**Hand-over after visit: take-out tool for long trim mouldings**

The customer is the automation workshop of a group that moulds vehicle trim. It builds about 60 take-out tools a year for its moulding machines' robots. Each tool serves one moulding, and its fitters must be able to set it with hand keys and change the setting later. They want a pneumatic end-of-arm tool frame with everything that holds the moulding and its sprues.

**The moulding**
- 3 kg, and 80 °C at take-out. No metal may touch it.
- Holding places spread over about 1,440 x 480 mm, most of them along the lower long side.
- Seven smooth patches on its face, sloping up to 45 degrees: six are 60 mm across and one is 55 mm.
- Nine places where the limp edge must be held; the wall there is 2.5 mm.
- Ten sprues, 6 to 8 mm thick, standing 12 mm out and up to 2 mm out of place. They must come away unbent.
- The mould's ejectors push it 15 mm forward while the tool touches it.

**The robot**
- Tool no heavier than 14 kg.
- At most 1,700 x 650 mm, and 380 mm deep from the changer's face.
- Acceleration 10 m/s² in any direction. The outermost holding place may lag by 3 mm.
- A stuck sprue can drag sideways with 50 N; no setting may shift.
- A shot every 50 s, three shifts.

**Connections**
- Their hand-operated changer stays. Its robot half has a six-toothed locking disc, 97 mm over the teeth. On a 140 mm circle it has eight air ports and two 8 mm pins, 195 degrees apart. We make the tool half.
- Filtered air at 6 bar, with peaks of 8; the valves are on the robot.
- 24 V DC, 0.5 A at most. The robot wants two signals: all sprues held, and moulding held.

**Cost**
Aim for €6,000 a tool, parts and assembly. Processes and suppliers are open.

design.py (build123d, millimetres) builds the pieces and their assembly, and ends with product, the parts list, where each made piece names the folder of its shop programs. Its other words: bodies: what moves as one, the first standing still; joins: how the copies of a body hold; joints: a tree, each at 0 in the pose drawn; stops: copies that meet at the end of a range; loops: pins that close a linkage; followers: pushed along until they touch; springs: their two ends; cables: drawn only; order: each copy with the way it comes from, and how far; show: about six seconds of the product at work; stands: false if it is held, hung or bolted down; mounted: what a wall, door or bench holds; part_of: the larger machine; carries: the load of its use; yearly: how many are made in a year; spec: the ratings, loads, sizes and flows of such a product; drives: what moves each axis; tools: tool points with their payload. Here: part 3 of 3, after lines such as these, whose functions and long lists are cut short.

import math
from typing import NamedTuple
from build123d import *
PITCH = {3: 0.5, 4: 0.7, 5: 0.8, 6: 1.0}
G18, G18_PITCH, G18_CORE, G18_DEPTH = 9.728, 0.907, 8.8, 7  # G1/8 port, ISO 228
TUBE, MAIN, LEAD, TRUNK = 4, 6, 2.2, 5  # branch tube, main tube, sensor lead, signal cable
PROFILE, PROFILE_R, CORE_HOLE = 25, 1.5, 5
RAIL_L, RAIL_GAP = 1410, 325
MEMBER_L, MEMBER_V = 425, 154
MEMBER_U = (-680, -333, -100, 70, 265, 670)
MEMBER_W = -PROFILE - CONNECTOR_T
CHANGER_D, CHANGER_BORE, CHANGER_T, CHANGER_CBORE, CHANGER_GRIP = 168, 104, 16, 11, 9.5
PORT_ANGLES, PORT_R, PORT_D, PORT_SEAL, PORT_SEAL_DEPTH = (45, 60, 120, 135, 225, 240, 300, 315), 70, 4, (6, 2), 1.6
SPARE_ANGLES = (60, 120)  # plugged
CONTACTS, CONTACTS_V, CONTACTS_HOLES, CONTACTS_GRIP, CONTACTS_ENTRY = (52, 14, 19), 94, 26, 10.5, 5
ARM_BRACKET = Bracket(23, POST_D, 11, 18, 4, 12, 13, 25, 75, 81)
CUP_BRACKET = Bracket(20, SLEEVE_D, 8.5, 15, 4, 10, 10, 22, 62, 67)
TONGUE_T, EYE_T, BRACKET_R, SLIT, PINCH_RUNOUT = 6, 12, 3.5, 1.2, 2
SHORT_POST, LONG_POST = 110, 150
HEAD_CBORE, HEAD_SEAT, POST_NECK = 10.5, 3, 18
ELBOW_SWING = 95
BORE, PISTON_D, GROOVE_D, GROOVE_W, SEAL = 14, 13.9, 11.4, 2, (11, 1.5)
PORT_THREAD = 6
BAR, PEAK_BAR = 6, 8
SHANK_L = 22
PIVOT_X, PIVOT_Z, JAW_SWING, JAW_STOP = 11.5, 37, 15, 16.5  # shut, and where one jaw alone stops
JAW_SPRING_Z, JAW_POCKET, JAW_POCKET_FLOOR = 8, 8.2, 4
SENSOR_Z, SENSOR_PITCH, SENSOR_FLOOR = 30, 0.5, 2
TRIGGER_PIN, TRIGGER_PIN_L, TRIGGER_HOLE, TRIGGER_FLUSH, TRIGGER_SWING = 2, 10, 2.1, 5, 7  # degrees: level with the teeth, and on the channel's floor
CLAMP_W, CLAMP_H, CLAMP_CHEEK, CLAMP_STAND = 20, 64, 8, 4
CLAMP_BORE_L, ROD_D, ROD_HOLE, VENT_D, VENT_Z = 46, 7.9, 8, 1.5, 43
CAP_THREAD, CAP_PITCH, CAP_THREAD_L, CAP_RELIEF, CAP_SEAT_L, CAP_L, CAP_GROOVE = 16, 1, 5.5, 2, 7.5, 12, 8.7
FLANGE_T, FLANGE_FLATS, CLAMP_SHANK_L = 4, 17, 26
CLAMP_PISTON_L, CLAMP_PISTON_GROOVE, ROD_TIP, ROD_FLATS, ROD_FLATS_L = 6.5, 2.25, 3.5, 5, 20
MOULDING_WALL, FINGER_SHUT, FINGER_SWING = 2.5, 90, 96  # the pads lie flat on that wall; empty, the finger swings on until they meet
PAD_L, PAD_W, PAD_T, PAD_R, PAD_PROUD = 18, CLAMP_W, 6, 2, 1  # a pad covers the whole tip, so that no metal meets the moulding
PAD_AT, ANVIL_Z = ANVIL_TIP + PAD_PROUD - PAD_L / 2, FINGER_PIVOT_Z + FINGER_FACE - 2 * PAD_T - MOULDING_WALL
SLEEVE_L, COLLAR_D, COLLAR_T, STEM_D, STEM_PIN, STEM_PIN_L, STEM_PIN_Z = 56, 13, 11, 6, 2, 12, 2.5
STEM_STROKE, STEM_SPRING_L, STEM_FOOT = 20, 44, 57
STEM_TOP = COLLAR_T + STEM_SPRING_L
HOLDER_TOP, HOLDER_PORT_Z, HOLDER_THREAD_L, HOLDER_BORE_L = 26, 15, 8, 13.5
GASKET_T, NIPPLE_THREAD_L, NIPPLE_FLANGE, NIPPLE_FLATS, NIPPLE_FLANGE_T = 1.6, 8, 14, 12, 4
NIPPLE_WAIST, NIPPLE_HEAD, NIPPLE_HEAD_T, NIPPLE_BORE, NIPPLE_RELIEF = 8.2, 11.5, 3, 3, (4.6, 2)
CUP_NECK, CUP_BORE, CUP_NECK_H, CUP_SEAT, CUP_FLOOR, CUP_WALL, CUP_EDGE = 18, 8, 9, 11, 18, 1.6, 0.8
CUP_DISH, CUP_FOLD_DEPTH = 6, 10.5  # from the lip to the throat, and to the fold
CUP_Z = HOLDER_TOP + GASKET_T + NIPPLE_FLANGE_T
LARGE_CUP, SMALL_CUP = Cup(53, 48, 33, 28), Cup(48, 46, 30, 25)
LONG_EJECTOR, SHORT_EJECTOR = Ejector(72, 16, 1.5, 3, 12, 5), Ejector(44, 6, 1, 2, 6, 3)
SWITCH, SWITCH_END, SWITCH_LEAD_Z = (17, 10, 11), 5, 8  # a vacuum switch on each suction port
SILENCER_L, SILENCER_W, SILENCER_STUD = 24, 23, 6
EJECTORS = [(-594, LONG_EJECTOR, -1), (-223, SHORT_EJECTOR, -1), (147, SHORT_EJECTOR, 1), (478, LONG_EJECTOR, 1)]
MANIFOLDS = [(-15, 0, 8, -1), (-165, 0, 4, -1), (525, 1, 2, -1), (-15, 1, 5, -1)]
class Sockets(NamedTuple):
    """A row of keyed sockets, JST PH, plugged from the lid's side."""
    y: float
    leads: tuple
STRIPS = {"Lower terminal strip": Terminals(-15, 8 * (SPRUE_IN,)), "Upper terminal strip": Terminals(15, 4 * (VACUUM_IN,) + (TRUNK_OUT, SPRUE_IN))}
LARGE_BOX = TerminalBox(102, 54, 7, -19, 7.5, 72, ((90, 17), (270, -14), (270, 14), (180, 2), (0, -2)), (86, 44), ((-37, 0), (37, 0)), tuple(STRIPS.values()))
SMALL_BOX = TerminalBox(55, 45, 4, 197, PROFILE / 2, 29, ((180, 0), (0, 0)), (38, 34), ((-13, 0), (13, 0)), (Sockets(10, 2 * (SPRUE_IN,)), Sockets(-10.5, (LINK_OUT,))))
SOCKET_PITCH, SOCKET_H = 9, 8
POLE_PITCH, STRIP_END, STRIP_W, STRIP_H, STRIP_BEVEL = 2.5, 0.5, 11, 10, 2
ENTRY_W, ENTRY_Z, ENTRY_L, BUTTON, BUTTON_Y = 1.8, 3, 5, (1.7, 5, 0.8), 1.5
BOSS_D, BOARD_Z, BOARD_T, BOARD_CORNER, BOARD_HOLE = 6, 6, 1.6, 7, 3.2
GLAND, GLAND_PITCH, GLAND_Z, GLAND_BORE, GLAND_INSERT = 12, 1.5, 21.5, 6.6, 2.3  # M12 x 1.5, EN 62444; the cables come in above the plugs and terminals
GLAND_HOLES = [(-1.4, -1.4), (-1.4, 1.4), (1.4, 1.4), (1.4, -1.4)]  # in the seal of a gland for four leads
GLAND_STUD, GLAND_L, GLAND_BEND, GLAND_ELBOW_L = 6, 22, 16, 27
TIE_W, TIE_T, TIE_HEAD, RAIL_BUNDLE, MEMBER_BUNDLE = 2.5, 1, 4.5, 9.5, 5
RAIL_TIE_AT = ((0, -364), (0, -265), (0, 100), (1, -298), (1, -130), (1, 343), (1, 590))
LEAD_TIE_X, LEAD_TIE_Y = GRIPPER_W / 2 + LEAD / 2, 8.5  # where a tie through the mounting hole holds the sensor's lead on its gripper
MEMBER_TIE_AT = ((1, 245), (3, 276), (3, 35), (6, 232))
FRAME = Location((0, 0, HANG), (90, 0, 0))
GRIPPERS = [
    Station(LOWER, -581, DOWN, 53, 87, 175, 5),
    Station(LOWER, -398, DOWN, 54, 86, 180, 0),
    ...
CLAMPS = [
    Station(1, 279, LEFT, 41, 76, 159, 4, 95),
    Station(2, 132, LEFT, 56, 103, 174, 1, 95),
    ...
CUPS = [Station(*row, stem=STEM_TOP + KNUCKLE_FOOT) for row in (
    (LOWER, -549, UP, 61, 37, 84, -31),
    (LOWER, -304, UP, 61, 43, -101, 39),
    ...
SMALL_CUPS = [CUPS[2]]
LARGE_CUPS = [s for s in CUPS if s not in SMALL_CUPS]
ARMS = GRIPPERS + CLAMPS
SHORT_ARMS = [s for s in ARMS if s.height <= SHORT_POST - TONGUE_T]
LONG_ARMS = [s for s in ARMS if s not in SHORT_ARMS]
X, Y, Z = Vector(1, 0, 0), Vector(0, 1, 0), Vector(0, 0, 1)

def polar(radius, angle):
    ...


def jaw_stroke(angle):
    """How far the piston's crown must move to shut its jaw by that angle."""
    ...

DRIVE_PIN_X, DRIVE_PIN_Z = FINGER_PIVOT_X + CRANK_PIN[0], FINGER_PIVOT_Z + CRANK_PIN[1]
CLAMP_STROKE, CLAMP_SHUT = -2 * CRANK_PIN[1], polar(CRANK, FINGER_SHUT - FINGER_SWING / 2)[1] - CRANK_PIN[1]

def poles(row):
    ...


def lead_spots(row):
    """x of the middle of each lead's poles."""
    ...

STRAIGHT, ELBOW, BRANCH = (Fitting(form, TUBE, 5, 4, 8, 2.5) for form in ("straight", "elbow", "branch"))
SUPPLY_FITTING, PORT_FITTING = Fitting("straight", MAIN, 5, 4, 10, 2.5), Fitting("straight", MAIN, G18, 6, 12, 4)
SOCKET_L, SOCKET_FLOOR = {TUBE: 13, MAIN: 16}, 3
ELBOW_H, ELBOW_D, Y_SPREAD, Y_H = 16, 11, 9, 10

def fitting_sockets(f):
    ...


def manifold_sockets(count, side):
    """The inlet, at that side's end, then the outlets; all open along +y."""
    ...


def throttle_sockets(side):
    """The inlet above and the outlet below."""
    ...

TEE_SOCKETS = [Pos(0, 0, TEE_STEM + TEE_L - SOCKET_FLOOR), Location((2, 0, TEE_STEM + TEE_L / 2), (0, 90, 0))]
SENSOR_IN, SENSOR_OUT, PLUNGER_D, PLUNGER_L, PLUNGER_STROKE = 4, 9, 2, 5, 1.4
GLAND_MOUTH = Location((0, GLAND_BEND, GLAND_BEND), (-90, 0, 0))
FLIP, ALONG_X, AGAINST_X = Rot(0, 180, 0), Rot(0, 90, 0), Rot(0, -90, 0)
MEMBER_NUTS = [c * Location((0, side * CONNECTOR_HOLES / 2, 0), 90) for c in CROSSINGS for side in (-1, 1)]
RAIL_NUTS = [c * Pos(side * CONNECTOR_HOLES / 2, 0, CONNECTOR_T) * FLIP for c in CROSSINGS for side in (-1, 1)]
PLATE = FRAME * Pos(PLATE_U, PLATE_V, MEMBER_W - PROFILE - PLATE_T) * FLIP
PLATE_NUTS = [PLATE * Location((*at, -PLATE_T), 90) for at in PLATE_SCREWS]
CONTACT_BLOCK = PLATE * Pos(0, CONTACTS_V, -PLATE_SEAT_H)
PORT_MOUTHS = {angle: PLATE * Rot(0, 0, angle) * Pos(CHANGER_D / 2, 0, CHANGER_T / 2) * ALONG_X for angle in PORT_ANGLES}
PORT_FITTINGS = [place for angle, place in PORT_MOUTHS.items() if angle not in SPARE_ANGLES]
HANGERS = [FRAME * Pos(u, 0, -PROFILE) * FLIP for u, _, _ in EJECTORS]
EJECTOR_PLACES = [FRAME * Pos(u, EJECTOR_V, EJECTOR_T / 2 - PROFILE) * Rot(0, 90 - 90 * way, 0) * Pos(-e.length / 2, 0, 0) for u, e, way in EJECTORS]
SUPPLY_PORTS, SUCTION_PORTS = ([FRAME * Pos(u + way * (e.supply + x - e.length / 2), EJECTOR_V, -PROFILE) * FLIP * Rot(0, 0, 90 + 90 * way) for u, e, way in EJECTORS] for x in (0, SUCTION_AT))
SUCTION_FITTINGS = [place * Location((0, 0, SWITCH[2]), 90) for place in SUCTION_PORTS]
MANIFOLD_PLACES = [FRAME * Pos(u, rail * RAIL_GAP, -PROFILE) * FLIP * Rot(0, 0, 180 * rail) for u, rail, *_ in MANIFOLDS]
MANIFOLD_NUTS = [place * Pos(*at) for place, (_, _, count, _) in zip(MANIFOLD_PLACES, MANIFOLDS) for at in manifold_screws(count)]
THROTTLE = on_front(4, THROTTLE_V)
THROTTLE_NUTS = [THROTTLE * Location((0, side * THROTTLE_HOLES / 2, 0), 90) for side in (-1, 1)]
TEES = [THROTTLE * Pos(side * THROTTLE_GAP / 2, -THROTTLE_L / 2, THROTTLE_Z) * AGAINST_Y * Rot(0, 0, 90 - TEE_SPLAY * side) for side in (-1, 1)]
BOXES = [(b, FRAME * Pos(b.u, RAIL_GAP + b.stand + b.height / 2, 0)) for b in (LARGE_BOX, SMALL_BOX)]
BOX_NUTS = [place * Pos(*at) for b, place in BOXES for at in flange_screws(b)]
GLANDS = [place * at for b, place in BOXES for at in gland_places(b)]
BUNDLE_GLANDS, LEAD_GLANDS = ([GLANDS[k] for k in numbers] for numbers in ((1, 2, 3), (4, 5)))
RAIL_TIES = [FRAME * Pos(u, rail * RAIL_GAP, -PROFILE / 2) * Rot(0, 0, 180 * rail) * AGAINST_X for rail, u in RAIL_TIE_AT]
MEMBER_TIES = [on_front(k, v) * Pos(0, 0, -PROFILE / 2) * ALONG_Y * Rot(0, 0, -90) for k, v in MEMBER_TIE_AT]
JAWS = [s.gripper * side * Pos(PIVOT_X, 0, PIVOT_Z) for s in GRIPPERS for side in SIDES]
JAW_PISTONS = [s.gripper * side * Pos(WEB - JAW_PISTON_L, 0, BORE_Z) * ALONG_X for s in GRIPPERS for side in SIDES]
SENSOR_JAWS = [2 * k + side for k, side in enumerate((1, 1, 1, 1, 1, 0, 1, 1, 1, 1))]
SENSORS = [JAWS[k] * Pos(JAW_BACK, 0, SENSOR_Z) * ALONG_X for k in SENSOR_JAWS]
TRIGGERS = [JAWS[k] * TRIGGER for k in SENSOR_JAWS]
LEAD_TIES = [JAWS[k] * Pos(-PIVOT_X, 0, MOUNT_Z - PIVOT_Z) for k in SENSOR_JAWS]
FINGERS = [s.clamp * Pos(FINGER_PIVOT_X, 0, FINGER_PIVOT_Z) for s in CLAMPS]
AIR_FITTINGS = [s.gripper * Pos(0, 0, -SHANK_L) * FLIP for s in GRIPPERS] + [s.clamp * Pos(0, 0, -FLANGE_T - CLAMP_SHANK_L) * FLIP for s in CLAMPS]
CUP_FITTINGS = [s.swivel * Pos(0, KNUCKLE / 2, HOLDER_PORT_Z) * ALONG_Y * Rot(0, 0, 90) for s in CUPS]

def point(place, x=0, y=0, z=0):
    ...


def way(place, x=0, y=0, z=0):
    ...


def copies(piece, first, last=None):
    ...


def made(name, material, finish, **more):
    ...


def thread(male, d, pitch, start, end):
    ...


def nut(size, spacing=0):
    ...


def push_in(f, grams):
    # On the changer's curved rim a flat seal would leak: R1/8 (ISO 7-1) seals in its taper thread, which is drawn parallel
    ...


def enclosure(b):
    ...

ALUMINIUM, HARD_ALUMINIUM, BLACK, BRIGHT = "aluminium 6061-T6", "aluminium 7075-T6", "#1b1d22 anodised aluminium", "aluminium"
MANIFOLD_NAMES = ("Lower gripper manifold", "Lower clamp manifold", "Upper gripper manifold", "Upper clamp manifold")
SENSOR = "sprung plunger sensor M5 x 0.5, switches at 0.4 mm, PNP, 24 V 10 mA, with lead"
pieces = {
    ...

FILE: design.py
    **made("Cup holder", ALUMINIUM, BLACK, threads=[thread(False, 6, PITCH[6], (0, 0, HOLDER_TOP), (0, 0, HOLDER_TOP - HOLDER_THREAD_L))]),
    **made("Cup nipple", ALUMINIUM, BRIGHT, threads=[thread(True, 6, PITCH[6], (0, 0, -NIPPLE_RELIEF[1]), (0, 0, -NIPPLE_THREAD_L))]),
    **made("Long ejector", ALUMINIUM, "#7d8183 anodised aluminium"), **made("Short ejector", ALUMINIUM, "#55595c anodised aluminium"),
    **made("Venturi", "brass C360", "brass"), **made("Long venturi", "brass C360", "brass"), **made("Ejector hanger", "aluminium 5052-H32", BLACK),
    **made("Large board", "FR4", "green"), **made("Small board", "FR4", "green"), **made("Marker strip", "ABS", "white plastic"), **made("Box bush", ALUMINIUM, BLACK),
    **{name: {"bought": f"ISO4762 {size}", "finish": "zinc steel"} for name, size in {
        "Plate screw": "M5x12", "Changer screw": "M6x18", "Contact screw": "M3x16", "Frame screw": "M4x10", "Bracket screw": "M4x14", "Post pinch screw": "M4x20",
        "Elbow screw": "M5x16", "Shank pinch screw": "M4x20", "Sleeve pinch screw": "M4x16", "Knuckle screw": "M5x12", "Hanger screw": "M4x10",
        "Ejector screw": "M3x20", "Controller screw": "M4x6", "Board screw": "M3x8", "Lid screw": "M3x10", "Box screw": "M4x12"}.items()},
    "Plate nut": nut(5), "Channel nut": nut(4), "Arm nut": nut(4, ARM_BRACKET.slots), "Cup nut": nut(4, CUP_BRACKET.slots),
    **{name: {"bought": kind, "material": "steel", "finish": "steel"} for name, kind in {
        "Pivot pin": "hardened dowel pin ISO 8734 3 x 20", "Drive pin": "hardened dowel pin ISO 8734 3 x 12", "Stem pin": "slotted spring pin ISO 8752 2 x 12",
        "Trigger pin": "slotted spring pin ISO 8752 2 x 10", "Locator bush": "hardened drill bush DIN 179 A 8 x 10"}.items()},
    **{name: {"bought": f"suction cup, 1.5 folds, {c.lip} mm, {CUP_BORE} mm bore, to 160 C", "material": "silicone", "finish": "#1c6fd2 rubber"}
       for name, c in (("Cup", LARGE_CUP), ("Small cup", SMALL_CUP))},
    "Stem bush": {"bought": "dry-running polymer plain bush 6 x 7 x 6", "material": "acetal (POM)", "finish": "#3a3c40 plastic"},
    "Spare plug": {"bought": "hex socket plug R1/8 with sealant", "material": "brass", "finish": "nickel", "threads": [thread(True, G18, G18_PITCH, (0, 0, 0), (0, 0, -PORT_FITTING.stud))]},
    "Nose seal": {"bought": "ORING 4x1.5", "material": "rubber NBR"}, "Tail seal": {"bought": "ORING 5.5x1.5", "material": "rubber NBR"},
    "Changer dowel": {"bought": "ISO2338 6x16"},
    "Port plug": {"bought": "ISO4026 M5x4", "finish": "zinc steel"}, "Nipple gasket": {"bought": "NYLON M6"},
    "Spring washer": {"bought": "DIN137 M5", "finish": "blackened steel"}, "Port seal": {"bought": "ORING 6x2", "material": "rubber NBR"},
    **{name: {"bought": "ORING 11x1.5", "material": "rubber NBR"} for name in ("Jaw piston seal", "Clamp piston seal", "Shank seal")},
    "Straight fitting": push_in(STRAIGHT, 3), "Elbow fitting": push_in(ELBOW, 4), "Branch fitting": push_in(BRANCH, 6),
    "Port fitting": push_in(PORT_FITTING, 8), "Supply fitting": push_in(SUPPLY_FITTING, 4),
    **{name: {"bought": f"push-in manifold, 6 mm to {count} x 4 mm tube", "finish": "black plastic", "grams": 10 + 4 * count} for name, (_, _, count, _) in
       zip(MANIFOLD_NAMES, MANIFOLDS)},
    "Speed controller": {"bought": "twin in-line speed controller, 6 mm tube", "finish": "black plastic", "grams": 24},
    "Speed controller knob": {"bought": "twin in-line speed controller, 6 mm tube", "finish": "nickel", "grams": 2},
    "Silencer": {"bought": "silencer G1/8, square", "finish": "#26282c plastic", "grams": 10, "threads": [thread(True, G18, G18_PITCH, (0, 0, 0), (-SILENCER_STUD, 0, 0))]},
    "Controller tee": {"bought": "push-in run tee with stem, 6 mm tube", "finish": "black plastic", "grams": 6},
    "Vacuum switch": {"bought": "in-line vacuum switch M5 with seal, set to -40 kPa, PNP, 24 V 10 mA, with lead", "finish": "black plastic", "grams": 6,
                      "threads": [thread(True, 5, PITCH[5], (0, 0, 0), (0, 0, -STRAIGHT.stud)), thread(False, 5, PITCH[5], (0, 0, SWITCH[2]), (0, 0, SWITCH[2] - PORT_THREAD))]},
    "Sensor plunger": {"bought": SENSOR, "finish": "stainless steel", "grams": 0.1},
    "Sprue sensor": {"bought": SENSOR, "finish": "stainless steel", "grams": 3,
                     "threads": [thread(True, 5, SENSOR_PITCH, (0, 0, 0), (0, 0, -SENSOR_IN))]},
    **{name: {"bought": kind, "finish": "white plastic", "material": "PA6", "grams": 4, "threads": [thread(True, GLAND, GLAND_PITCH, (0, 0, 0), (0, 0, -GLAND_STUD))]}
       for name, kind in (("Elbow gland", "elbow cable gland M12 x 1.5"), ("Lead gland", "cable gland M12 x 1.5 with reducing seal, 1 to 3 mm"),
                          ("Gland", "cable gland M12 x 1.5 with multi-hole seal, 4 x 2.3 mm"), ("Twin gland", "cable gland M12 x 1.5 with multi-hole seal, 2 x 2.3 mm"))},
    **{name: {"bought": "cable tie 2.5 x 160", "finish": "black plastic", "material": "PA6", "flexible": True} for name in ("Rail tie", "Member tie", "Lead tie")},
    "Large box": enclosure(LARGE_BOX), "Small box": enclosure(SMALL_BOX),
    **{name: {"bought": f"clear enclosure lid {b.width} x {b.height}", "material": "PC", "finish": "clear"} for name, b in (("Large lid", LARGE_BOX), ("Small lid", SMALL_BOX))},
    **{name: {"bought": f"PCB spring terminal strip, {poles(row)} poles at {POLE_PITCH} mm, 160 V 6 A", "finish": "#e0782a plastic", "grams": 0.4 * poles(row)} for name, row in STRIPS.items()},
    "Contact block": {"bought": "tool changer contact block, 5 poles, 24 V 3 A", "finish": "black plastic", "grams": 14},
}

# With their screws slack, brackets, boxes and cross members also shift along the profiles' slots; here they stand where they were set
bodies, joins, joints, stops, loops, followers, springs, drives, tools = {"frame": ["Mounting plate-1"]}, [], [], [], [], [], [], [], []
AREA = math.pi * BORE**2 / 4
FORCE, JAW_TORQUE, FINGER_TORQUE = round(AREA * BAR / 10), 800, 300  # N on a piston, N mm at a jaw and a finger
# Posts whose foot meets something before their head meets the bracket: the w of that face
POST_FLOOR = {"gripper 4": MEMBER_W, "gripper 5": MEMBER_W, "gripper 10": -PROFILE, "clamp 5": MEMBER_W - PROFILE}
# Settings that have a neighbour in their way, and what the fitter moves first
FIRST = {"gripper 1 bracket": {"gripper 1 post.slide": 17}, "gripper 3 bracket": {"gripper 3 post.slide": 14}, "clamp 5 post": {"cup 4 sleeve.turn": 120},
         **{f"{arm} elbow": {f"{arm} post.turn": 90} for arm in ("gripper 1", "gripper 2", "gripper 9", "gripper 10", "clamp 6", "clamp 7", "clamp 8")}}


def joint(name, kind, on, moving, place, axis, span, **more):
    """Adds a body of that name and its joint."""
    bodies[name] = moving
    if name in FIRST:
        more["after"] = FIRST[name]
    joints.append({"name": name, "type": kind, "on": on, "moves": name, "at": point(place), "axis": way(place, *axis), "range": span, **more})


def air_drive(name, cylinder, piston):
    # Air drives one way only, and the force is given before the return spring and the seal take their share
    drives.append({"joint": name, "by": [cylinder, piston], "rated": FORCE, "peak": round(AREA * PEAK_BAR / 10), "speed": 100, "brake": False})


def shaft_range(s, lowest, length):
    """A post or sleeve turns all round, and slides from its lowest height until it leaves the eye."""
    return {"slide": [lowest - s.height, TONGUE_T + length - s.height], "turn": [-180, 180]}

def post_of(s):
    return f"Short post-{SHORT_ARMS.index(s) + 1}" if s in SHORT_ARMS else f"Long post-{LONG_ARMS.index(s) + 1}"


def cup_of(s):
    return f"Small cup-{SMALL_CUPS.index(s) + 1}" if s in SMALL_CUPS else f"Cup-{LARGE_CUPS.index(s) + 1}"


def hand_set_arm(name, s, head, shank, stand):
    """The four settings of an elbow arm; the last body carries the copies of head, whose shoulder stands so far off the swivel."""
    k, b = ARMS.index(s) + 1, ARM_BRACKET
    bracket_copy, swivel_copy = f"Arm bracket-{k}", f"Swivel clamp-{k}"
    joint(f"{name} bracket", "slide", "frame", [bracket_copy, f"Post pinch screw-{k}"], s.seat, (0, -1, 0), [b.near - s.reach, b.far - s.reach], holds_by=[f"Arm washer-{k}", bracket_copy])
    length = SHORT_POST if s in SHORT_ARMS else LONG_POST
    lowest = POST_FLOOR[name] + length if name in POST_FLOOR else TONGUE_T + POST_NECK
    joint(f"{name} post", "turn-slide", f"{name} bracket", [post_of(s)], s.post, (0, 0, 1), shaft_range(s, lowest, length),
          holds_by=[bracket_copy, post_of(s)], comes_out=True)
    joint(f"{name} elbow", "hinge", f"{name} post", [swivel_copy, f"Spring washer-{k}", f"Elbow screw-{k}", f"Shank pinch screw-{k}"], s.hinge, (0, 1, 0),
          [-ELBOW_SWING - s.tilt, ELBOW_SWING - s.tilt], holds_by=[post_of(s), swivel_copy])
    joint(f"{name} head", "turn-slide", f"{name} elbow", [*head, f"Straight fitting-{k}"], s.gripper, (0, 0, 1), {"slide": [-stand, shank - stand], "turn": [-180, 180]},
          holds_by=[swivel_copy, head[0]], comes_out=True)
    return f"{name} head"


# The two pistons share one air chamber and no link: the jaws float to where the sprue stands in the mould, and do not bend it
for k, s in enumerate(GRIPPERS, 1):
    body = f"Gripper body-{k}"
    head = hand_set_arm(f"gripper {k}", s, [body, f"Port plug-{k}", f"Jaw spring-{k}", f"Lead tie-{k}", *copies("Pivot pin", 2 * k - 1, 2 * k)], SHANK_L, 0)
    for n, side in ((2 * k - 1, "a"), (2 * k, "b")):
        joint(f"gripper {k} piston {side}", "slide", head, [f"Jaw piston-{n}", f"Jaw piston seal-{n}"], JAW_PISTONS[n - 1], (0, 0, 1), [0, jaw_stroke(JAW_STOP)])
        joint(f"gripper {k} jaw {side}", "hinge", head, [f"Jaw-{n}"] + [f"Sprue sensor-{k}", f"Trigger pin-{k}"] * (n - 1 in SENSOR_JAWS), JAWS[n - 1], (0, -1, 0), [0, JAW_STOP])
        stops += [{"joint": f"gripper {k} jaw {side}", "at": at, "between": [f"Jaw-{n}", body]} for at in (0, JAW_STOP)]
        followers.append({"joint": f"gripper {k} jaw {side}", "between": [f"Jaw-{n}", f"Jaw piston-{n}"], "toward": -1})
        air_drive(f"gripper {k} piston {side}", body, f"Jaw piston-{n}")
        joins.append([f"Pivot pin-{n}", body, "press"])
    springs.append({"copy": f"Jaw spring-{k}", **{end: [f"gripper {k} jaw {side}", point(JAWS[n], JAW_POCKET_FLOOR, 0, JAW_SPRING_Z)]
                                                  for end, side, n in (("from", "a", 2 * k - 2), ("to", "b", 2 * k - 1))}})
    sensor_jaw, jaw_copy = f"gripper {k} jaw {'ab'[SENSOR_JAWS[k - 1] % 2]}", f"Jaw-{SENSOR_JAWS[k - 1] + 1}"
    joint(f"gripper {k} trigger", "hinge", sensor_jaw, [f"Trigger-{k}"], TRIGGERS[k - 1], (0, 0, -1), [0, TRIGGER_SWING], holds_by="load")
    joint(f"gripper {k} plunger", "slide", sensor_jaw, [f"Sensor plunger-{k}"], SENSORS[k - 1], (0, 0, 1), [0, PLUNGER_STROKE])
    stops += [{"joint": f"gripper {k} trigger", "at": at, "between": [f"Trigger-{k}", jaw_copy]} for at in (0, TRIGGER_SWING)]
    followers.append({"joint": f"gripper {k} plunger", "between": [f"Sensor plunger-{k}", f"Trigger-{k}"], "toward": -1})
    joins += [[f"Trigger pin-{k}", jaw_copy, "press"], [f"Lead tie-{k}", body, "tie"]]
    tools.append({"on": body, "at": point(s.gripper, z=PIVOT_Z + SENSOR_Z), "payload_kg": 0.1})

for k, s in enumerate(CLAMPS, 1):
    body, pin, anvil_pad, name = f"Clamp body-{k}", f"Pivot pin-{len(JAWS) + k}", f"Pad-{len(CLAMPS) + k}", f"clamp {k}"
    head = hand_set_arm(name, s, [f"Clamp shank-{k}", body, f"Shank seal-{k}", f"Return spring-{k}", pin, anvil_pad], CLAMP_SHANK_L, CLAMP_STAND - FLANGE_T)
    joint(f"{name} piston", "slide", head, [f"Clamp piston-{k}", f"Clamp piston seal-{k}"], s.clamp * Pos(0, 0, CAP_L), (0, 0, 1), [0, CLAMP_STROKE])
    joint(f"{name} finger", "hinge", head, [f"Finger-{k}", f"Pad-{k}", f"Drive pin-{k}"], FINGERS[k - 1], (0, -1, 0), [0, FINGER_SWING])
    loops.append({"type": "slot", "between": [f"{name} piston", f"{name} finger"], "at": point(s.clamp, DRIVE_PIN_X, 0, DRIVE_PIN_Z), "axis": way(s.clamp, *Y), "along": way(s.clamp, *X)})
    springs.append({"copy": f"Return spring-{k}", "from": [f"{name} piston", point(s.clamp, z=CAP_L + CLAMP_PISTON_L)], "to": [head, point(s.clamp, z=CLAMP_BORE_L)]})
    stops.append({"joint": f"{name} finger", "at": FINGER_SWING, "between": [f"Pad-{k}", anvil_pad]})
    air_drive(f"{name} piston", body, f"Clamp piston-{k}")
    joins += [[pin, body, "press"], [f"Drive pin-{k}", f"Finger-{k}", "press"], [anvil_pad, body, "glue"], [f"Pad-{k}", f"Finger-{k}", "glue"]]
    tools.append({"on": body, "at": point(s.clamp, -PAD_AT, 0, ANVIL_Z + PAD_T), "payload_kg": 0.3})

for k, s in enumerate(CUPS, 1):
    name, b, bushes, knuckle_pin = f"cup {k}", CUP_BRACKET, copies("Stem bush", 2 * k - 1, 2 * k), f"Stem pin-{len(CUPS) + k}"
    joint(f"{name} bracket", "slide", "frame", [f"Cup bracket-{k}", f"Sleeve pinch screw-{k}"], s.seat, (0, -1, 0), [b.near - s.reach, b.far - s.reach], holds_by=[f"Cup washer-{k}", f"Cup bracket-{k}"])
    joint(f"{name} sleeve", "turn-slide", f"{name} bracket", [f"Guide sleeve-{k}", *bushes, f"Stem pin-{k}", f"Stem spring-{k}"], s.post, (0, 0, 1),
          shaft_range(s, TONGUE_T, SLEEVE_L), holds_by=[f"Cup bracket-{k}", f"Guide sleeve-{k}"], comes_out=True)
    joint(f"{name} stem", "slide", f"{name} sleeve", [f"Stem-{k}", f"Knuckle-{k}", knuckle_pin], s.post, (0, 0, -1), [0, STEM_STROKE])
    head = [f"{piece}-{k}" for piece in ("Cup holder", "Knuckle screw", "Elbow fitting", "Nipple gasket", "Cup nipple")]
    joint(f"{name} elbow", "hinge", f"{name} stem", [*head, cup_of(s), f"Spring washer-{len(ARMS) + k}"], s.hinge, (0, 1, 0),
          [-ELBOW_SWING - s.tilt, ELBOW_SWING - s.tilt], holds_by=[f"Knuckle-{k}", f"Cup holder-{k}"])
    stops += [{"joint": f"{name} stem", "at": at, "between": [f"Stem-{k}", f"Stem pin-{k}"]} for at in (0, STEM_STROKE)]
    springs.append({"copy": f"Stem spring-{k}", "from": [f"{name} sleeve", point(s.post, z=COLLAR_T)], "to": [f"{name} stem", point(s.post, z=STEM_TOP)]})
    joins += [[f"Stem pin-{k}", f"Guide sleeve-{k}", "press"], [cup_of(s), f"Cup nipple-{k}", "snap"]]  # the cup's neck is stretched over the nipple's head
    joins += [[knuckle_pin, f"Knuckle-{k}", "press"], *[[ring, f"Guide sleeve-{k}", "press"] for ring in bushes]]
    # Lip and fold give another 8 mm as soft rubber, without a joint
    tools.append({"on": cup_of(s), "at": point(s.swivel, z=CUP_Z + (SMALL_CUP if s in SMALL_CUPS else LARGE_CUP).height), "payload_kg": 0.43})

EJECTOR_COPIES = ["Long ejector-1", "Short ejector-1", "Short ejector-2", "Long ejector-2"]
VENTURI_COPIES = ["Long venturi-1", "Venturi-1", "Venturi-2", "Long venturi-2"]
joins += [["Name plate-1", "Mounting plate-1", "glue"], ["Marker strip-1", "Large lid-1", "glue"]]
joins += [[f"{name}-1", "Large board-1", "solder"] for name in STRIPS]
joins += [[pin, "Changer body-1", "press"] for pin in copies("Changer dowel", 1, 2) + copies("Locator bush", 1, 2)]
# The port seals are pushed in by a finger and stay by their own spring
joins += [[ring, "Changer body-1", "press"] for ring in copies("Port seal", 1, len(PORT_ANGLES))]
# Anaerobic compound seals the plugs, locks the shanks and beds the stems; the frame's screws get it too, but aren't listed
# It cracks polycarbonate, so every screw on the two boxes goes in dry
joins += [[f"Port plug-{k}", body, "glue"] for k, body in enumerate(copies("Gripper body", 1, len(GRIPPERS)) + 2 * EJECTOR_COPIES, 1)]
joins += [[f"Clamp shank-{k}", f"Clamp body-{k}", "glue"] for k in range(1, len(CLAMPS) + 1)] + [[f"Stem-{k}", f"Knuckle-{k}", "glue"] for k in range(1, len(CUPS) + 1)]
joins += [[f"Rail tie-{k}", f"Rail-{rail + 1}", "tie"] for k, (rail, _) in enumerate(RAIL_TIE_AT, 1)]
joins += [[f"Member tie-{k}", f"Cross member-{member}", "tie"] for k, (member, _) in enumerate(MEMBER_TIE_AT, 1)]
joins += [[f"Controller tee-{k}", "Speed controller-1", "press"] for k in (1, 2)]  # the socket's collet grips the stem


CLEAR_OF_ARMS = 120


def put(what, place, direction, travel):
    """A step of assembly: the copies come from that direction of the place."""
    return {"put": [what] if isinstance(what, str) else what, "from": way(place, *direction), "travel": travel}


def first(what):
    return {"put": [what]}


def group(name, *steps):
    return {"group": name, "steps": list(steps)}


def gripper_group(k, s):
    steps = [first(f"Gripper body-{k}"), put(f"Port plug-{k}", s.gripper, -Y, 10)]
    for n in (2 * k - 1, 2 * k):
        place = JAW_PISTONS[n - 1]
        steps += [group(f"jaw piston {n}", first(f"Jaw piston-{n}"), put(f"Jaw piston seal-{n}", place, -Z, 10)), put(f"@jaw piston {n}", place, Z, 25)]
    a, b = JAWS[2 * k - 2:2 * k]
    steps += [put(f"Jaw-{2 * k - 1}", a, X, 25), put(f"Pivot pin-{2 * k - 1}", a, -Y, 25), put(f"Jaw spring-{k}", b, X, 35),
              put(f"Jaw-{2 * k}", b, X, 25), put(f"Pivot pin-{2 * k}", a, -Y, 25),
              put(f"Trigger-{k}", TRIGGERS[k - 1], X, 30), put(f"Trigger pin-{k}", TRIGGERS[k - 1], Z, 15), put([f"Sprue sensor-{k}", f"Sensor plunger-{k}"], SENSORS[k - 1], Z, 15)]
    return group(f"gripper {k}", *steps)


def clamp_group(k, s):
    return group(f"clamp {k}", first(f"Clamp body-{k}"), put(f"Pad-{len(CLAMPS) + k}", s.clamp, Z, 20), put(f"Return spring-{k}", s.clamp, -Z, 50),
                 group(f"clamp piston {k}", first(f"Clamp piston-{k}"), put(f"Clamp piston seal-{k}", s.clamp, -Z, 10)), put(f"@clamp piston {k}", s.clamp, -Z, 60),
                 group(f"shank {k}", first(f"Clamp shank-{k}"), put(f"Shank seal-{k}", s.clamp, Z, 10)), put(f"@shank {k}", s.clamp, -Z, 15),
                 group(f"finger {k}", first(f"Finger-{k}"), put(f"Pad-{k}", s.clamp, -X, 10)), put(f"@finger {k}", s.clamp, Z, 25),
                 put([f"Pivot pin-{len(JAWS) + k}", f"Drive pin-{k}"], s.clamp, -Y, 25))


def arm_steps(s, head):
    k = ARMS.index(s) + 1
    return [group(f"arm {k}", first(f"Swivel clamp-{k}"), head, put("@" + head["group"], s.swivel, Z, 40), put(f"Shank pinch screw-{k}", s.swivel, -X, 25),
                  put(f"Straight fitting-{k}", s.swivel, -Z, 10), put(post_of(s), s.swivel, -Y, 20),
                  put(f"Spring washer-{k}", s.swivel, -Y, 15), put(f"Elbow screw-{k}", s.swivel, -Y, 25)),
            put(f"@arm {k}", s.seat, Z, CLEAR_OF_ARMS)]


def cup_steps(k, s):
    return [group(f"cup {k}", first(f"Guide sleeve-{k}"), put(f"Stem bush-{2 * k - 1}", s.post, Z, 10), put(f"Stem bush-{2 * k}", s.post, -Z, 10),
                  put(f"Stem-{k}", s.post, Z, 75), put(f"Stem pin-{k}", s.post, Y, 15), put(f"Stem spring-{k}", s.post, Z, 60),
                  put(f"Knuckle-{k}", s.post, Z, 15), put(f"Stem pin-{len(CUPS) + k}", s.post, Y, 15), put(f"Cup holder-{k}", s.swivel, Y, 15),
                  put(f"Spring washer-{len(ARMS) + k}", s.swivel, -Y, 10), put(f"Knuckle screw-{k}", s.swivel, -Y, 15),
                  put(f"Elbow fitting-{k}", s.swivel, Y, 10), put(f"Nipple gasket-{k}", s.swivel, Z, 10), put(f"Cup nipple-{k}", s.swivel, Z, 15), put(cup_of(s), s.swivel, Z, 20)),
            put(f"@cup {k}", s.seat, Z, CLEAR_OF_ARMS)]


NUTS = {f"{piece}-{k}": place for piece, places in (
    ("Plate nut", PLATE_NUTS), ("Channel nut", MEMBER_NUTS + RAIL_NUTS + MANIFOLD_NUTS + BOX_NUTS + THROTTLE_NUTS),
    ("Arm nut", [s.seat for s in ARMS] + HANGERS), ("Cup nut", [s.seat for s in CUPS])) for k, place in enumerate(places, 1)}


def nuts_in(u=None, v=None):
    """The channel nuts of the cross member at u, or of the rail at v."""
    spots = {name: (FRAME.inverse() * place).position for name, place in NUTS.items()}
    if v is None:
        return [name for name, p in spots.items() if abs(p.X - u) < 1 and p.Z < MEMBER_W + 1]
    return [name for name, p in spots.items() if abs(p.Y - v) < 1 and p.Z > MEMBER_W + 1]


def member_group(k):
    """The connectors' screws stay slack until their keys have found both rails."""
    return group(f"member {k}", first(f"Cross member-{k}"), put(nuts_in(u=MEMBER_U[k - 1]), FRAME, Y, MEMBER_L),
                 put(copies("Cross connector", 2 * k - 1, 2 * k), FRAME, Z, 15), put(copies("Frame screw", 4 * k - 3, 4 * k), FRAME, Z, 15))


def rail_screws(*members):
    return [name for k in members for name in copies("Frame screw", len(MEMBER_NUTS) + 4 * k - 3, len(MEMBER_NUTS) + 4 * k)]


def ejector_steps(k, place):
    port = f"Branch fitting-{k - 1}" if k > 1 else f"Straight fitting-{len(ARMS) + 1}"
    return [group(f"ejector {k}", first(EJECTOR_COPIES[k - 1]),
                  group(f"venturi {k}", first(VENTURI_COPIES[k - 1]), put(f"Tail seal-{k}", place, -X, 20), put(f"Nose seal-{k}", place, -X, 10)),
                  put(f"@venturi {k}", place, X, LONG_EJECTOR.length), put(f"Silencer-{k}", place, X, 10), put([f"Port plug-{len(GRIPPERS) + n + k}" for n in (0, len(EJECTORS))], FRAME, Z, 10),
                  put(f"Supply fitting-{k}", FRAME, -Z, 10), put(f"Vacuum switch-{k}", FRAME, -Z, 10), put(port, FRAME, -Z, 10), put(f"Ejector hanger-{k}", FRAME, Y, 30),
                  put(copies("Ejector screw", 2 * k - 1, 2 * k), FRAME, Z, 25)), put(f"@ejector {k}", FRAME, -Y, 40)]


FRAME_SCREWS = len(MEMBER_NUTS + RAIL_NUTS)
order = [
    first("Mounting plate-1"), put("Name plate-1", FRAME, Z, 10),
    group("changer", first("Changer body-1"), put(copies("Changer dowel", 1, 2), PLATE, -Z, 15), put("Lock ring-1", PLATE, -Z, 15), put(copies("Port seal", 1, len(PORT_ANGLES)), PLATE, Z, 10),
          put(copies("Locator bush", 1, 2), PLATE, Z, 15), *[put(f"Port fitting-{k}", place, Z, 10) for k, place in enumerate(PORT_FITTINGS, 1)],
          *[put(f"Spare plug-{k}", PORT_MOUTHS[angle], Z, 10) for k, angle in enumerate(SPARE_ANGLES, 1)]),
    put("@changer", PLATE, Z, 20), put(copies("Changer screw", 1, 6), PLATE, Z, 30), put("Contact block-1", PLATE, Z, 20), put(copies("Contact screw", 1, 2), PLATE, Z, 25),
    *[step for k in (3, 4) for step in (member_group(k), put(f"@member {k}", FRAME, Z, 20))], put(copies("Plate screw", 1, 4), PLATE, Z, 20),
    *[step for k, v in ((1, 0), (2, RAIL_GAP)) for step in (group(f"rail {k}", first(f"Rail-{k}"), put(nuts_in(v=v), FRAME, X, RAIL_L)), put(f"@rail {k}", FRAME, Z, 20))],
    put(rail_screws(3, 4), FRAME, -Z, 15),
    *[step for k in (1, 2, 5, 6) for step in (member_group(k), put(f"@member {k}", FRAME, -Z, 20))], put(rail_screws(1, 2, 5, 6), FRAME, -Z, 15),
    *[step for k, place in enumerate(EJECTOR_PLACES, 1) for step in ejector_steps(k, place)], put(copies("Hanger screw", 1, 8), FRAME, -Z, 15),
    put([f"{name}-1" for name in MANIFOLD_NAMES], FRAME, -Z, 30), put(copies("Frame screw", FRAME_SCREWS + 1, FRAME_SCREWS + 8), FRAME, -Z, 15),
    put(["Speed controller-1", *copies("Speed controller knob", 1, 4)], FRAME, Z, 30), put(copies("Controller screw", 1, 2), FRAME, Z, 15),
    put(copies("Controller tee", 1, 2), FRAME, -Y, 15),
    put(["Large box-1", "Small box-1"], FRAME, Z, 20), put(copies("Box bush", 1, 4), FRAME, Z, 10), put(copies("Box screw", 1, 4), FRAME, Z, 15),
    group("large board", first("Large board-1"), put([f"{name}-1" for name in STRIPS], FRAME, Z, 10)),
    put("@large board", FRAME, Z, 30), put("Small board-1", FRAME, Z, 30), put(copies("Board screw", 1, 4), FRAME, Z, 30),
    *[put(f"{piece}-{k}", place, Z, 10) for piece, places in (("Elbow gland", GLANDS[:1]), ("Gland", BUNDLE_GLANDS), ("Lead gland", LEAD_GLANDS), ("Twin gland", GLANDS[6:]))
      for k, place in enumerate(places, 1)],
    put(["Large lid-1", "Small lid-1"], FRAME, Z, 20), put(copies("Lid screw", 1, 8), FRAME, Z, 15), put("Marker strip-1", FRAME, Z, 10),
    *[group(f"bracket {k}", first(f"Arm bracket-{k}"), put(f"Post pinch screw-{k}", s.eye, -Y, 25)) for k, s in enumerate(ARMS, 1)],
    *[group(f"cup bracket {k}", first(f"Cup bracket-{k}"), put(f"Sleeve pinch screw-{k}", s.eye, -Y, 20)) for k, s in enumerate(CUPS, 1)],
    *[put(f"@bracket {k}", FRAME, Z, 80) for k in range(1, len(ARMS) + 1)], *[put(f"@cup bracket {k}", FRAME, Z, 80) for k in range(1, len(CUPS) + 1)],
    put(copies("Arm washer", 1, len(ARMS)) + copies("Cup washer", 1, len(CUPS)), FRAME, Z, 80), put(copies("Bracket screw", 1, 2 * len(ARMS + CUPS)), FRAME, Z, 80),
    *[step for k, s in enumerate(CLAMPS, 1) for step in arm_steps(s, clamp_group(k, s))],
    *[step for k, s in enumerate(GRIPPERS, 1) for step in arm_steps(s, gripper_group(k, s))],
    *[step for k, s in enumerate(CUPS, 1) for step in cup_steps(k, s)],
    {"put": copies("Rail tie", 1, len(RAIL_TIES)) + copies("Member tie", 1, len(MEMBER_TIES)) + copies("Lead tie", 1, len(LEAD_TIES)), "in_place": "tied"},
]


# ---------------------------------------------------------------- tubes and leads
def cable(d, finish, on, *route):
    """A route lists places, whose z is the way it runs there, and points (u, v, w). The first of them lie on those bodies, and the rest on the frame."""
    spots = [(p if isinstance(p, Location) else FRAME * Pos(*p)).position for p in route]
    through = []
    for k, (p, spot) in enumerate(zip(route, spots)):
        legs = [b - a for a, b in zip(spots[max(k - 1, 0):k + 1], spots[max(k, 1):k + 2])]
        lanes = [leg for leg in legs if sum(abs(c) > 0.01 for c in leg) == 1]
        if isinstance(p, Location):
            heading = p.z_axis.direction
        else:
            heading = lanes[0] if lanes else sum((leg / leg.length**2 for leg in legs), Vector())
        through.append([on[k] if k < len(on) else "frame", [round(c, 2) for c in spot], [round(c, 4) for c in heading.normalized()]])
    return {"d": d, "finish": finish, "through": through}


def out_of(place, floor, mouth, x=0, y=0):
    return [place * Pos(x, y, floor), place * Pos(x, y, mouth)]


def into(place, floor, mouth, x=0, y=0):
    return [p * FLIP for p in reversed(out_of(place, floor, mouth, x, y))]


def tube(d, finish, body, start, route, end):
    """From one push-in socket to another."""
    return cable(d, finish, [body, body], *out_of(start, SOCKET_FLOOR + 0.5, SOCKET_L[d]), *route, *into(end, SOCKET_FLOOR + 0.5, SOCKET_L[d]))


def lead_end(row, x):
    """Where a lead goes down into its plug, or level into its terminals."""
    top, side = BOARD_Z + BOARD_T, math.copysign(1, row.y)
    if isinstance(row, Sockets):
        return Pos(x, row.y, top + SOCKET_H) * FLIP
    return Location((x, row.y - side * STRIP_W / 2, top + ENTRY_Z), (-90 * side, 0, 0))


def sensor_lead(k, entry, route):
    """A loop gives the jaw its swing; the tie below it takes the pull."""
    jaw_body, head, tie = f"gripper {k + 1} jaw {'ab'[SENSOR_JAWS[k] % 2]}", HEADS[k], LEAD_TIES[k]
    tied = [tie * Pos(*at) * FLIP for at in (LEAD_LOOP, (LEAD_TIE_X, LEAD_TIE_Y, TIE_W), (LEAD_TIE_X, LEAD_TIE_Y, -TIE_W))]
    return cable(LEAD, SHEATH, 2 * [jaw_body] + 3 * [head], *out_of(SENSORS[k], SENSOR_OUT, SENSOR_OUT + 1), *tied, *route, *into_box(*entry))


def into_box(gland_number, lie, end_number, *inside):
    """A lead that comes in over its own terminals turns back into them in a half circle."""
    through, end = into(GLANDS[gland_number], -GLAND_STUD, GLAND_L, *lie), LEAD_ENDS[end_number]
    ahead = through[-1].z_axis.direction
    if ahead.dot(end.z_axis.direction) < -0.5:
        over = through[-1] * Pos(0, 0, ahead.dot(end.position - through[-1].position))
        across = end.position - over.position
        through += [over, Location(Plane(over.position + (across + ahead * across.length) / 2, z_dir=across))]
    return [*through, *inside, end]


# To grippers, then clamps: manifold, outlet, route
AIR_ROUTES = [
    (0, 5, [(-618, -77, 23), (-660, -47, 13), (-669, -1, 6), (-650, 21, -1), (-599, 32, -9), (-538, 27, -15), (-437, 15, -11), (-101, 15, -11), (-67, 30, -9)]),
    (0, 6, [(-431, -72, 20), (-464, -39, -17), (-459, -8, -32), (-430, 22, -25), (-380, 15, -15), (-114, 15, -15), (-61, 34, -18)]),
    (0, 7, [(-237, -79, 35), (-240, -46, 19), (-227, -5, 17), (-198, 19, 2), (-159, 20, -8), (-141, 20, -8), (-76, 35, -8)]),
    (0, 8, [(-108, -85, 38), (-124, -48, 32), (-105, -18, -1), (-41, -46, -64), (-69, 32, -86)]),
    (0, 1, [(119, -86, 40), (137, -62, 24), (129, -30, 4), (114, -25, -27), (127, 0, -58), (128, 26, -31), (94, 19, -19), (73, 19, -19), (28, 31, -24)]),
    (0, 2, [(365, -61, 33), (373, -32, -8), (369, -10, -29), (340, 14, -31), (298, 15, -19), (72, 15, -19), (22, 33, -20)]),
    (0, 3, [(650, -62, 22), (658, -32, -11), (630, -14, -34), (614, 6, -38), (569, 15, -15), (59, 15, -15), (18, 34, -17)]),
    (2, 1, [(302, 380, 35), (311, 331, 13), (338, 314, 5), (378, 310, -4), (460, 310, -4), (507, 290, -20)]),
    (2, 2, [(584, 386, 43), (628, 347, -20), (617, 317, -39), (593, 291, -43), (552, 284, -36)]),
    (0, 4, [(-23, 134, 42), (-17, 75, -15)]),
    (3, 1, [(-735, 297, -8), (-719, 305, -15), (-674, 305, -19), (-646, 312, -30), (-605, 333, -29), (-488, 333, -29), (-404, 343, -22), (-350, 344, -11), (-287, 339, -28), (-253, 337, -27), (-194, 337, -27), (-137, 308, -31), (-102, 297, -27), (-52, 291, -24)]),
    (1, 4, [(-394, 141, 15), (-359, 134, -8), (-341, 79, -16), (-324, 34, -18), (-281, 19, -19), (-266, 19, -19), (-204, 39, -28)]),
    (3, 2, [(-145, 250, 52), (-160, 239, 27), (-175, 267, -1), (-157, 302, -10), (-121, 310, -11), (-94, 310, -11), (-47, 290, -22)]),
    (3, 5, [(149, 241, 45), (117, 286, 11), (80, 295, -4), (37, 289, -20)]),
    (1, 2, [(34, 43, 7), (23, 22, -2), (-1, 15, -3), (-103, 15, -3), (-149, 35, -9)]),
    (1, 3, [(-511, -44, 10), (-517, -13, -29), (-490, 14, -33), (-446, 15, -19), (-246, 15, -19), (-191, 35, -27)]),
    (1, 1, [(479, 39, 52), (495, 20, 5), (439, 15, -7), (-27, 15, -7), (-78, 28, -5), (-135, 35, -24)]),
    (3, 4, [(488, 331, 50), (487, 306, 32), (492, 274, 31), (471, 243, -5), (461, 273, -14), (413, 310, -8), (77, 310, -8), (23, 290, -16)]),
    (3, 3, [(737, 146, 43), (728, 117, 13), (707, 100, -16), (690, 118, -36), (685, 165, -40), (685, 250, -40), (681, 290, -26), (634, 310, -12), (72, 310, -12), (14, 287, -22)]),
]
# From the cups: socket on the ejectors, route
VACUUM_ROUTES = [
    (0, [(-557, 39, 56), (-565, 22, 0), (-561, 21, -44), (-574, -8, -78)]),
    (1, [(-352, 49, 74), (-382, 30, 28), (-373, 19, 2), (-336, 15, -3), (-270, 15, -3), (-233, 29, -10), (-220, 35, -49), (-220, -5, -84)]),
    (2, [(-201, 34, 42), (-214, 21, -2), (-228, 21, -49), (-230, -8, -80)]),
    (3, [(-64, 25, 73), (-38, -5, 39), (-17, -27, 6), (-38, -18, -48), (-45, 10, -47), (-12, 34, -12), (32, 31, -7), (89, 20, -3), (102, 20, -3), (127, 22, -38), (131, 13, -73), (138, -14, -76)]),
    (5, [(194, 164, 46), (185, 157, 17), (195, 144, -27), (241, 126, -49), (249, 87, -42), (249, 65, -42), (261, 9, -65), (312, 0, -63), (412, 0, -63), (460, -17, -77)]),
    (4, [(191, 46, 62), (178, 26, 6), (157, 26, -43), (143, -7, -80)]),
    (6, [(568, 27, 52), (567, 23, -5), (514, 26, -62), (475, -12, -87)]),
]
# For the clamps, then the grippers: from the changer to the speed controller, and from its tee to the lower and the upper manifold
MAIN_ROUTES = [
    [(-96, 262, -71), (-81, 295, -52), (-26, 304, -4), (0, 304, -4), (45, 284, -7), (58, 231, -18)],
    [(58, 75, -21), (9, 48, -42), (-67, 35, -23), (-125, 45, -29)],
    [(47, 149, 25), (36, 202, 7), (15, 251, -13), (-30, 273, -40)],
    [(84, 257, -76), (99, 294, -44), (87, 264, -6), (79, 228, -15)],
    [(74, 77, -20), (45, 46, -29)],
    [(90, 142, 22), (75, 204, 11), (82, 269, 4), (132, 301, -14), (175, 308, -17), (408, 308, -17), (486, 276, -25)],
]
# To the ejectors: the changer's port, route
SUPPLY_ROUTES = [
    (315, [(-117, 52, -66), (-152, 35, -44), (-204, 28, -14), (-257, 19, -8), (-398, 19, -8), (-496, 16, -17), (-506, 18, -53), (-562, -8, -85)]),
    (300, [(-86, 27, -68), (-124, 8, -62), (-138, 8, -62), (-199, -16, -70)]),
    (240, [(62, 32, -75), (91, 14, -79), (129, -12, -75)]),
    (225, [(80, 47, -70), (135, 9, -60), (375, 9, -60), (442, -17, -71)]),
]
# From the sprue sensors: gland, hole in its seal, and terminals or plug; route
LEAD_LOOP = (40, 2, 50)  # on the gripper
LEAD_ROUTES = [
    ((1, GLAND_HOLES[0], 0), [(-556, -66, 79), (-554, -39, 22), (-514, -19, -4), (-479, -12, -33), (-463, 11, -33), (-418, 18, -13), (-119, 18, -13), (-86, 32, -26), (-85, 65, -34), (-85, 245, -34), (-62, 281, 2)]),
    ((1, GLAND_HOLES[3], 1), [(-378, -62, 64), (-380, -29, 20), (-357, 8, 5), (-336, 22, -5), (-298, 18, -16), (-118, 18, -16), (-89, 34, -26), (-86, 60, -36), (-86, 248, -36), (-58, 280, -1)]),
    ((1, GLAND_HOLES[2], 2), [(-172, -60, 69), (-123, -18, -7), (-90, -25, -25), (-86, 7, -39), (-86, 249, -39), (-57, 282, -4)]),
    ((1, GLAND_HOLES[1], 3), [(-65, -46, 56), (-76, -19, -18), (-81, -10, -34), (-86, 17, -42), (-86, 247, -42), (-53, 279, -4)]),
    ((2, GLAND_HOLES[3], 5), [(104, -63, 83), (99, -40, 10), (114, -8, -34), (115, 17, -25), (97, 20, -13), (67, 20, -13), (-14, 33, -46), (-69, 27, -46), (-85, 62, -44), (-85, 249, -44), (-46, 283, -9)]),
    ((2, GLAND_HOLES[2], 6), [(299, -61, 86), (273, -29, -11), (236, -9, -30), (224, 13, -27), (189, 18, -14), (70, 18, -14), (-16, 30, -45), (-71, 25, -45), (-86, 61, -48), (-86, 237, -48), (-41, 282, -10)]),
    ((2, GLAND_HOLES[1], 7), [(648, -65, 70), (629, -34, 23), (609, -24, -7), (600, -5, -35), (583, 17, -28), (545, 18, -8), (61, 18, -8), (1, 20, -44), (-69, 27, -56), (-85, 62, -52), (-85, 248, -52), (-39, 278, -14)]),
    ((6, (1.4, 0), 15), [(278, 384, 71), (274, 366, 24)]),
    ((6, (-1.4, 0), 14), [(545, 380, 97), (553, 344, 19), (528, 315, 6), (490, 307, -2), (378, 307, -2), (317, 317, 13), (276, 344, 17)]),
    ((2, GLAND_HOLES[0], 4), [(-58, 170, 99), (-65, 171, 30), (-70, 215, -8), (-40, 275, 6)]),
]
# From the vacuum switches, in the lower rail's bottom slot and the left slot of cross member 3: gland, hole in its seal, terminals and the way to them; route
SWITCH_ROUTES = [
    ((3, GLAND_HOLES[0], 9, (-37, 353, 27)), [(-619, -19, -38), (-628, -14, -23), (-621, -14, -14), (-596, -6, -14), (-150, -6, -14), (-129, -18, -14), (-114, -11, -41), (-107, 23, -43), (-107, 300, -43), (-124, 347, -36), (-107, 353, -1)]),
    ((3, GLAND_HOLES[1], 11, (-30, 350, 25)), [(-253, -17, -36), (-260, -14, -23), (-250, -14, -13), (-225, -9, -13), (-156, -9, -13), (-129, -22, -21), (-124, -15, -44), (-119, 13, -44), (-111, 31, -44), (-111, 294, -44), (-115, 319, -43), (-126, 339, -38), (-133, 356, 4)]),
    ((3, GLAND_HOLES[2], 10, (-51, 357, 13)), [(175, -21, -38), (183, -14, -23), (173, -14, -12), (153, -11, -13), (-103, -11, -13), (-126, -27, -4), (-133, -21, -36), (-117, 12, -39), (-111, 27, -41), (-111, 295, -41), (-121, 337, -32), (-121, 350, 15)]),
    ((3, GLAND_HOLES[3], 8, (-41, 362, 12)), [(504, -16, -38), (513, -14, -25), (506, -14, -15), (480, -9, -14), (-110, -9, -14), (-135, -22, -12), (-139, -20, -32), (-108, 25, -41), (-108, 297, -41), (-118, 348, -33), (-116, 368, 5)]),
]
LINK_ROUTE = [(102, 353, 19)]
TRUNK_ROUTE = [(48, 251, -64), (68, 284, -59), (68, 327, -59), (23, 386, -60), (-18, 438, -59), (-74, 434, -47), (-105, 417, -4)]
TRUNK_CORES = [(-16, 359, 19), (-12, 360, 15)]

OUTLETS = [[place * at for at in manifold_sockets(count, side)] for place, (_, _, count, side) in zip(MANIFOLD_PLACES, MANIFOLDS)]
PORTS = {angle: place * fitting_sockets(PORT_FITTING)[0] for angle, place in PORT_MOUTHS.items()}
INLETS = [THROTTLE * throttle_sockets(side)[0] for side in (-1, 1)]
SUCTIONS = [place * at for k, place in enumerate(SUCTION_FITTINGS) for at in fitting_sockets(BRANCH if k else STRAIGHT)]
MAIN_ENDS = [ends for port, inlet, branching, lower, upper in zip((45, 135), INLETS, TEES, (1, 0), (3, 2))
             for ends in ((PORTS[port], inlet), (branching * TEE_SOCKETS[0], OUTLETS[lower][0]), (branching * TEE_SOCKETS[1], OUTLETS[upper][0]))]
HEADS = [f"gripper {k} head" for k in range(1, len(GRIPPERS) + 1)] + [f"clamp {k} head" for k in range(1, len(CLAMPS) + 1)]
LEAD_ENDS = [place * lead_end(row, x) for b, place in BOXES for row in b.rows for x in lead_spots(row)]
BLACK_TUBE, GREEN_TUBE, SHEATH = "black plastic", "#17583a plastic", "black rubber"

# Air, 6 bar from the robot's valves through the changer's ports; 60 and 120 deg are spare:
#   45 deg: left speed controller, tee, lower clamp manifold (clamps 2, 5, 6 and 7) and upper clamp manifold (clamps 1, 3, 4, 8 and 9)
#   135 deg: right speed controller, tee, lower gripper manifold (grippers 1 to 7 and 10) and upper gripper manifold (grippers 8 and 9)
#   315 and 225 deg: the long ejectors, 108 l/min each, for cup 1 and for cups 5 and 7
#   300 and 240 deg: the short ejectors, 48 l/min each, for cups 2 and 3 and for cups 4 and 6
# 24 V DC, 0.3 A at most, from the robot's controller through the contact block and the four-core trunk cable to the large board (0.5 A resettable fuse):
#   sensors of grippers 1 to 7 and 10, 12 mA each with their lamps: the lower terminal strip of the large board
#   sensors of grippers 8 and 9: the small board, whose output and supply go through the link to a ninth input
#   the four vacuum switches, 12 mA each with their lamps: the upper terminal strip, beside the trunk and the link
#   two PNP outputs, 50 mA each, return through the trunk: all sprues held, and moulding held; the valves and the stop button are the robot's
# Tubes and leads are cut to length once the arms are set. In the small box, crimped contacts pass the gland's seal one by one, and then click into their plug
# A lead's sheath ends inside the gland, and only its loose cores bend to the plug or the terminals; they are drawn as one
cables = [
    *[tube(TUBE, BLACK_TUBE, head, place * fitting_sockets(STRAIGHT)[0], route, OUTLETS[m][n]) for head, place, (m, n, route) in zip(HEADS, AIR_FITTINGS, AIR_ROUTES)],
    *[tube(TUBE, GREEN_TUBE, f"cup {k} elbow", place * fitting_sockets(ELBOW)[0], route, SUCTIONS[n]) for k, (place, (n, route)) in enumerate(zip(CUP_FITTINGS, VACUUM_ROUTES), 1)],
    *[tube(MAIN, BLACK_TUBE, "frame", start, route, end) for (start, end), route in zip(MAIN_ENDS, MAIN_ROUTES)],
    *[tube(MAIN, GREEN_TUBE, "frame", PORTS[angle], route, place * fitting_sockets(SUPPLY_FITTING)[0]) for place, (angle, route) in zip(SUPPLY_PORTS, SUPPLY_ROUTES)],
    *[sensor_lead(k, *row) for k, row in enumerate(LEAD_ROUTES)],
    *[cable(LEAD, SHEATH, [], *out_of(place * Pos(SWITCH[0] - SWITCH_END, 0, SWITCH_LEAD_Z) * ALONG_X, 0, 1), *route, *into_box(*entry))
      for place, (entry, route) in zip(SUCTION_PORTS, SWITCH_ROUTES)],
    cable(LEAD, SHEATH, [], LEAD_ENDS[16] * FLIP, *out_of(GLANDS[5], -GLAND_STUD, GLAND_L), *LINK_ROUTE, *into_box(4, (0, 0), 13)),
    cable(TRUNK, SHEATH, [], *out_of(CONTACT_BLOCK * Pos(-CONTACTS[0] / 2, 0, CONTACTS_ENTRY) * AGAINST_X, -7.5, 0), *TRUNK_ROUTE,
          *into(GLANDS[0] * GLAND_MOUTH, 0, GLAND_ELBOW_L - GLAND_BEND), *into(GLANDS[0], -GLAND_STUD, 0)),
    cable(LEAD, SHEATH, [], GLANDS[0] * Pos(0, 0, -GLAND_STUD) * FLIP, *TRUNK_CORES, LEAD_ENDS[12]),
]

def all_of(kind, count, axis, value):
    return {f"{kind} {k} {axis}": value for k in range(1, count + 1)}


def jaws(value):
    return {**all_of("gripper", len(GRIPPERS), "piston a", value), **all_of("gripper", len(GRIPPERS), "piston b", value)}


SETTING = {"clamp 9 bracket": 8, "clamp 9 post.turn": 25, "clamp 9 elbow": 20}
show = [
    {"move": SETTING, "seconds": 0.7},
    {"move": dict.fromkeys(SETTING, 0), "seconds": 0.7},
    {"move": all_of("cup", len(CUPS), "stem", 0.8 * STEM_STROKE), "seconds": 1},
    {"move": jaws(jaw_stroke(JAW_SWING)), "seconds": 0.6},
    {"move": all_of("clamp", len(CLAMPS), "piston", CLAMP_SHUT), "seconds": 0.8},
    {"move": all_of("cup", len(CUPS), "stem", 0), "seconds": 1},
    {"move": all_of("clamp", len(CLAMPS), "piston", 0), "seconds": 0.8},
    {"move": jaws(0), "seconds": 0.6},
]

spec = {
    "grams": 10500,
    "volts": 24, "watts": 6,
    "work": [{"drive": "gripper 1 piston a", "by": "fluid", "out": "gripper 1 jaw a", "travel": JAW_SWING, "newtons": JAW_TORQUE, "rated": FORCE},
             {"drive": "clamp 1 piston", "by": "fluid", "out": "clamp 1 finger", "travel": FINGER_SHUT, "newtons": FINGER_TORQUE, "rated": FORCE}],
    "loads": [{"in": body, "bar": PEAK_BAR} for body in ("Gripper body-1", "Clamp body-1", "Long ejector-1", "Changer body-1")],
    "flows": [{"of": "air", "bar": BAR, "in": point(PLATE, *polar(PORT_R, PORT_ANGLES[0]), CHANGER_T - 3), "out": point(PORT_FITTINGS[0], z=5), "bore": 3.5},
              {"of": "air", "bar": BAR, "in": point(SUPPLY_PORTS[0], z=5), "out": point(EJECTOR_PLACES[0], LONG_EJECTOR.length + 8), "bore": 0.8},
              # The cup's line holds a vacuum of 0.6 bar, not a pressure
              {"of": "air", "bar": 0.6, "in": point(CUPS[0].swivel, z=CUP_Z + LARGE_CUP.height - CUP_FOLD_DEPTH), "out": point(CUP_FITTINGS[0], 7, 0, ELBOW_H), "bore": 2}],
}

product = {
    "name": "Ladder-frame pneumatic take-out tool", "yearly": 60, "pieces": pieces, "bodies": bodies, "joins": joins, "joints": joints, "stops": stops, "loops": loops,
    "followers": followers, "springs": springs, "cables": cables, "drives": drives, "tools": tools, "order": order, "show": show,
    "stands": False, "mounted": ["Changer body-1"], "part_of": "take-out robot of an injection moulding machine",
    "carries": [{"on": [cup_of(s) for s in CUPS], "newtons": 30}], "spec": spec,
}
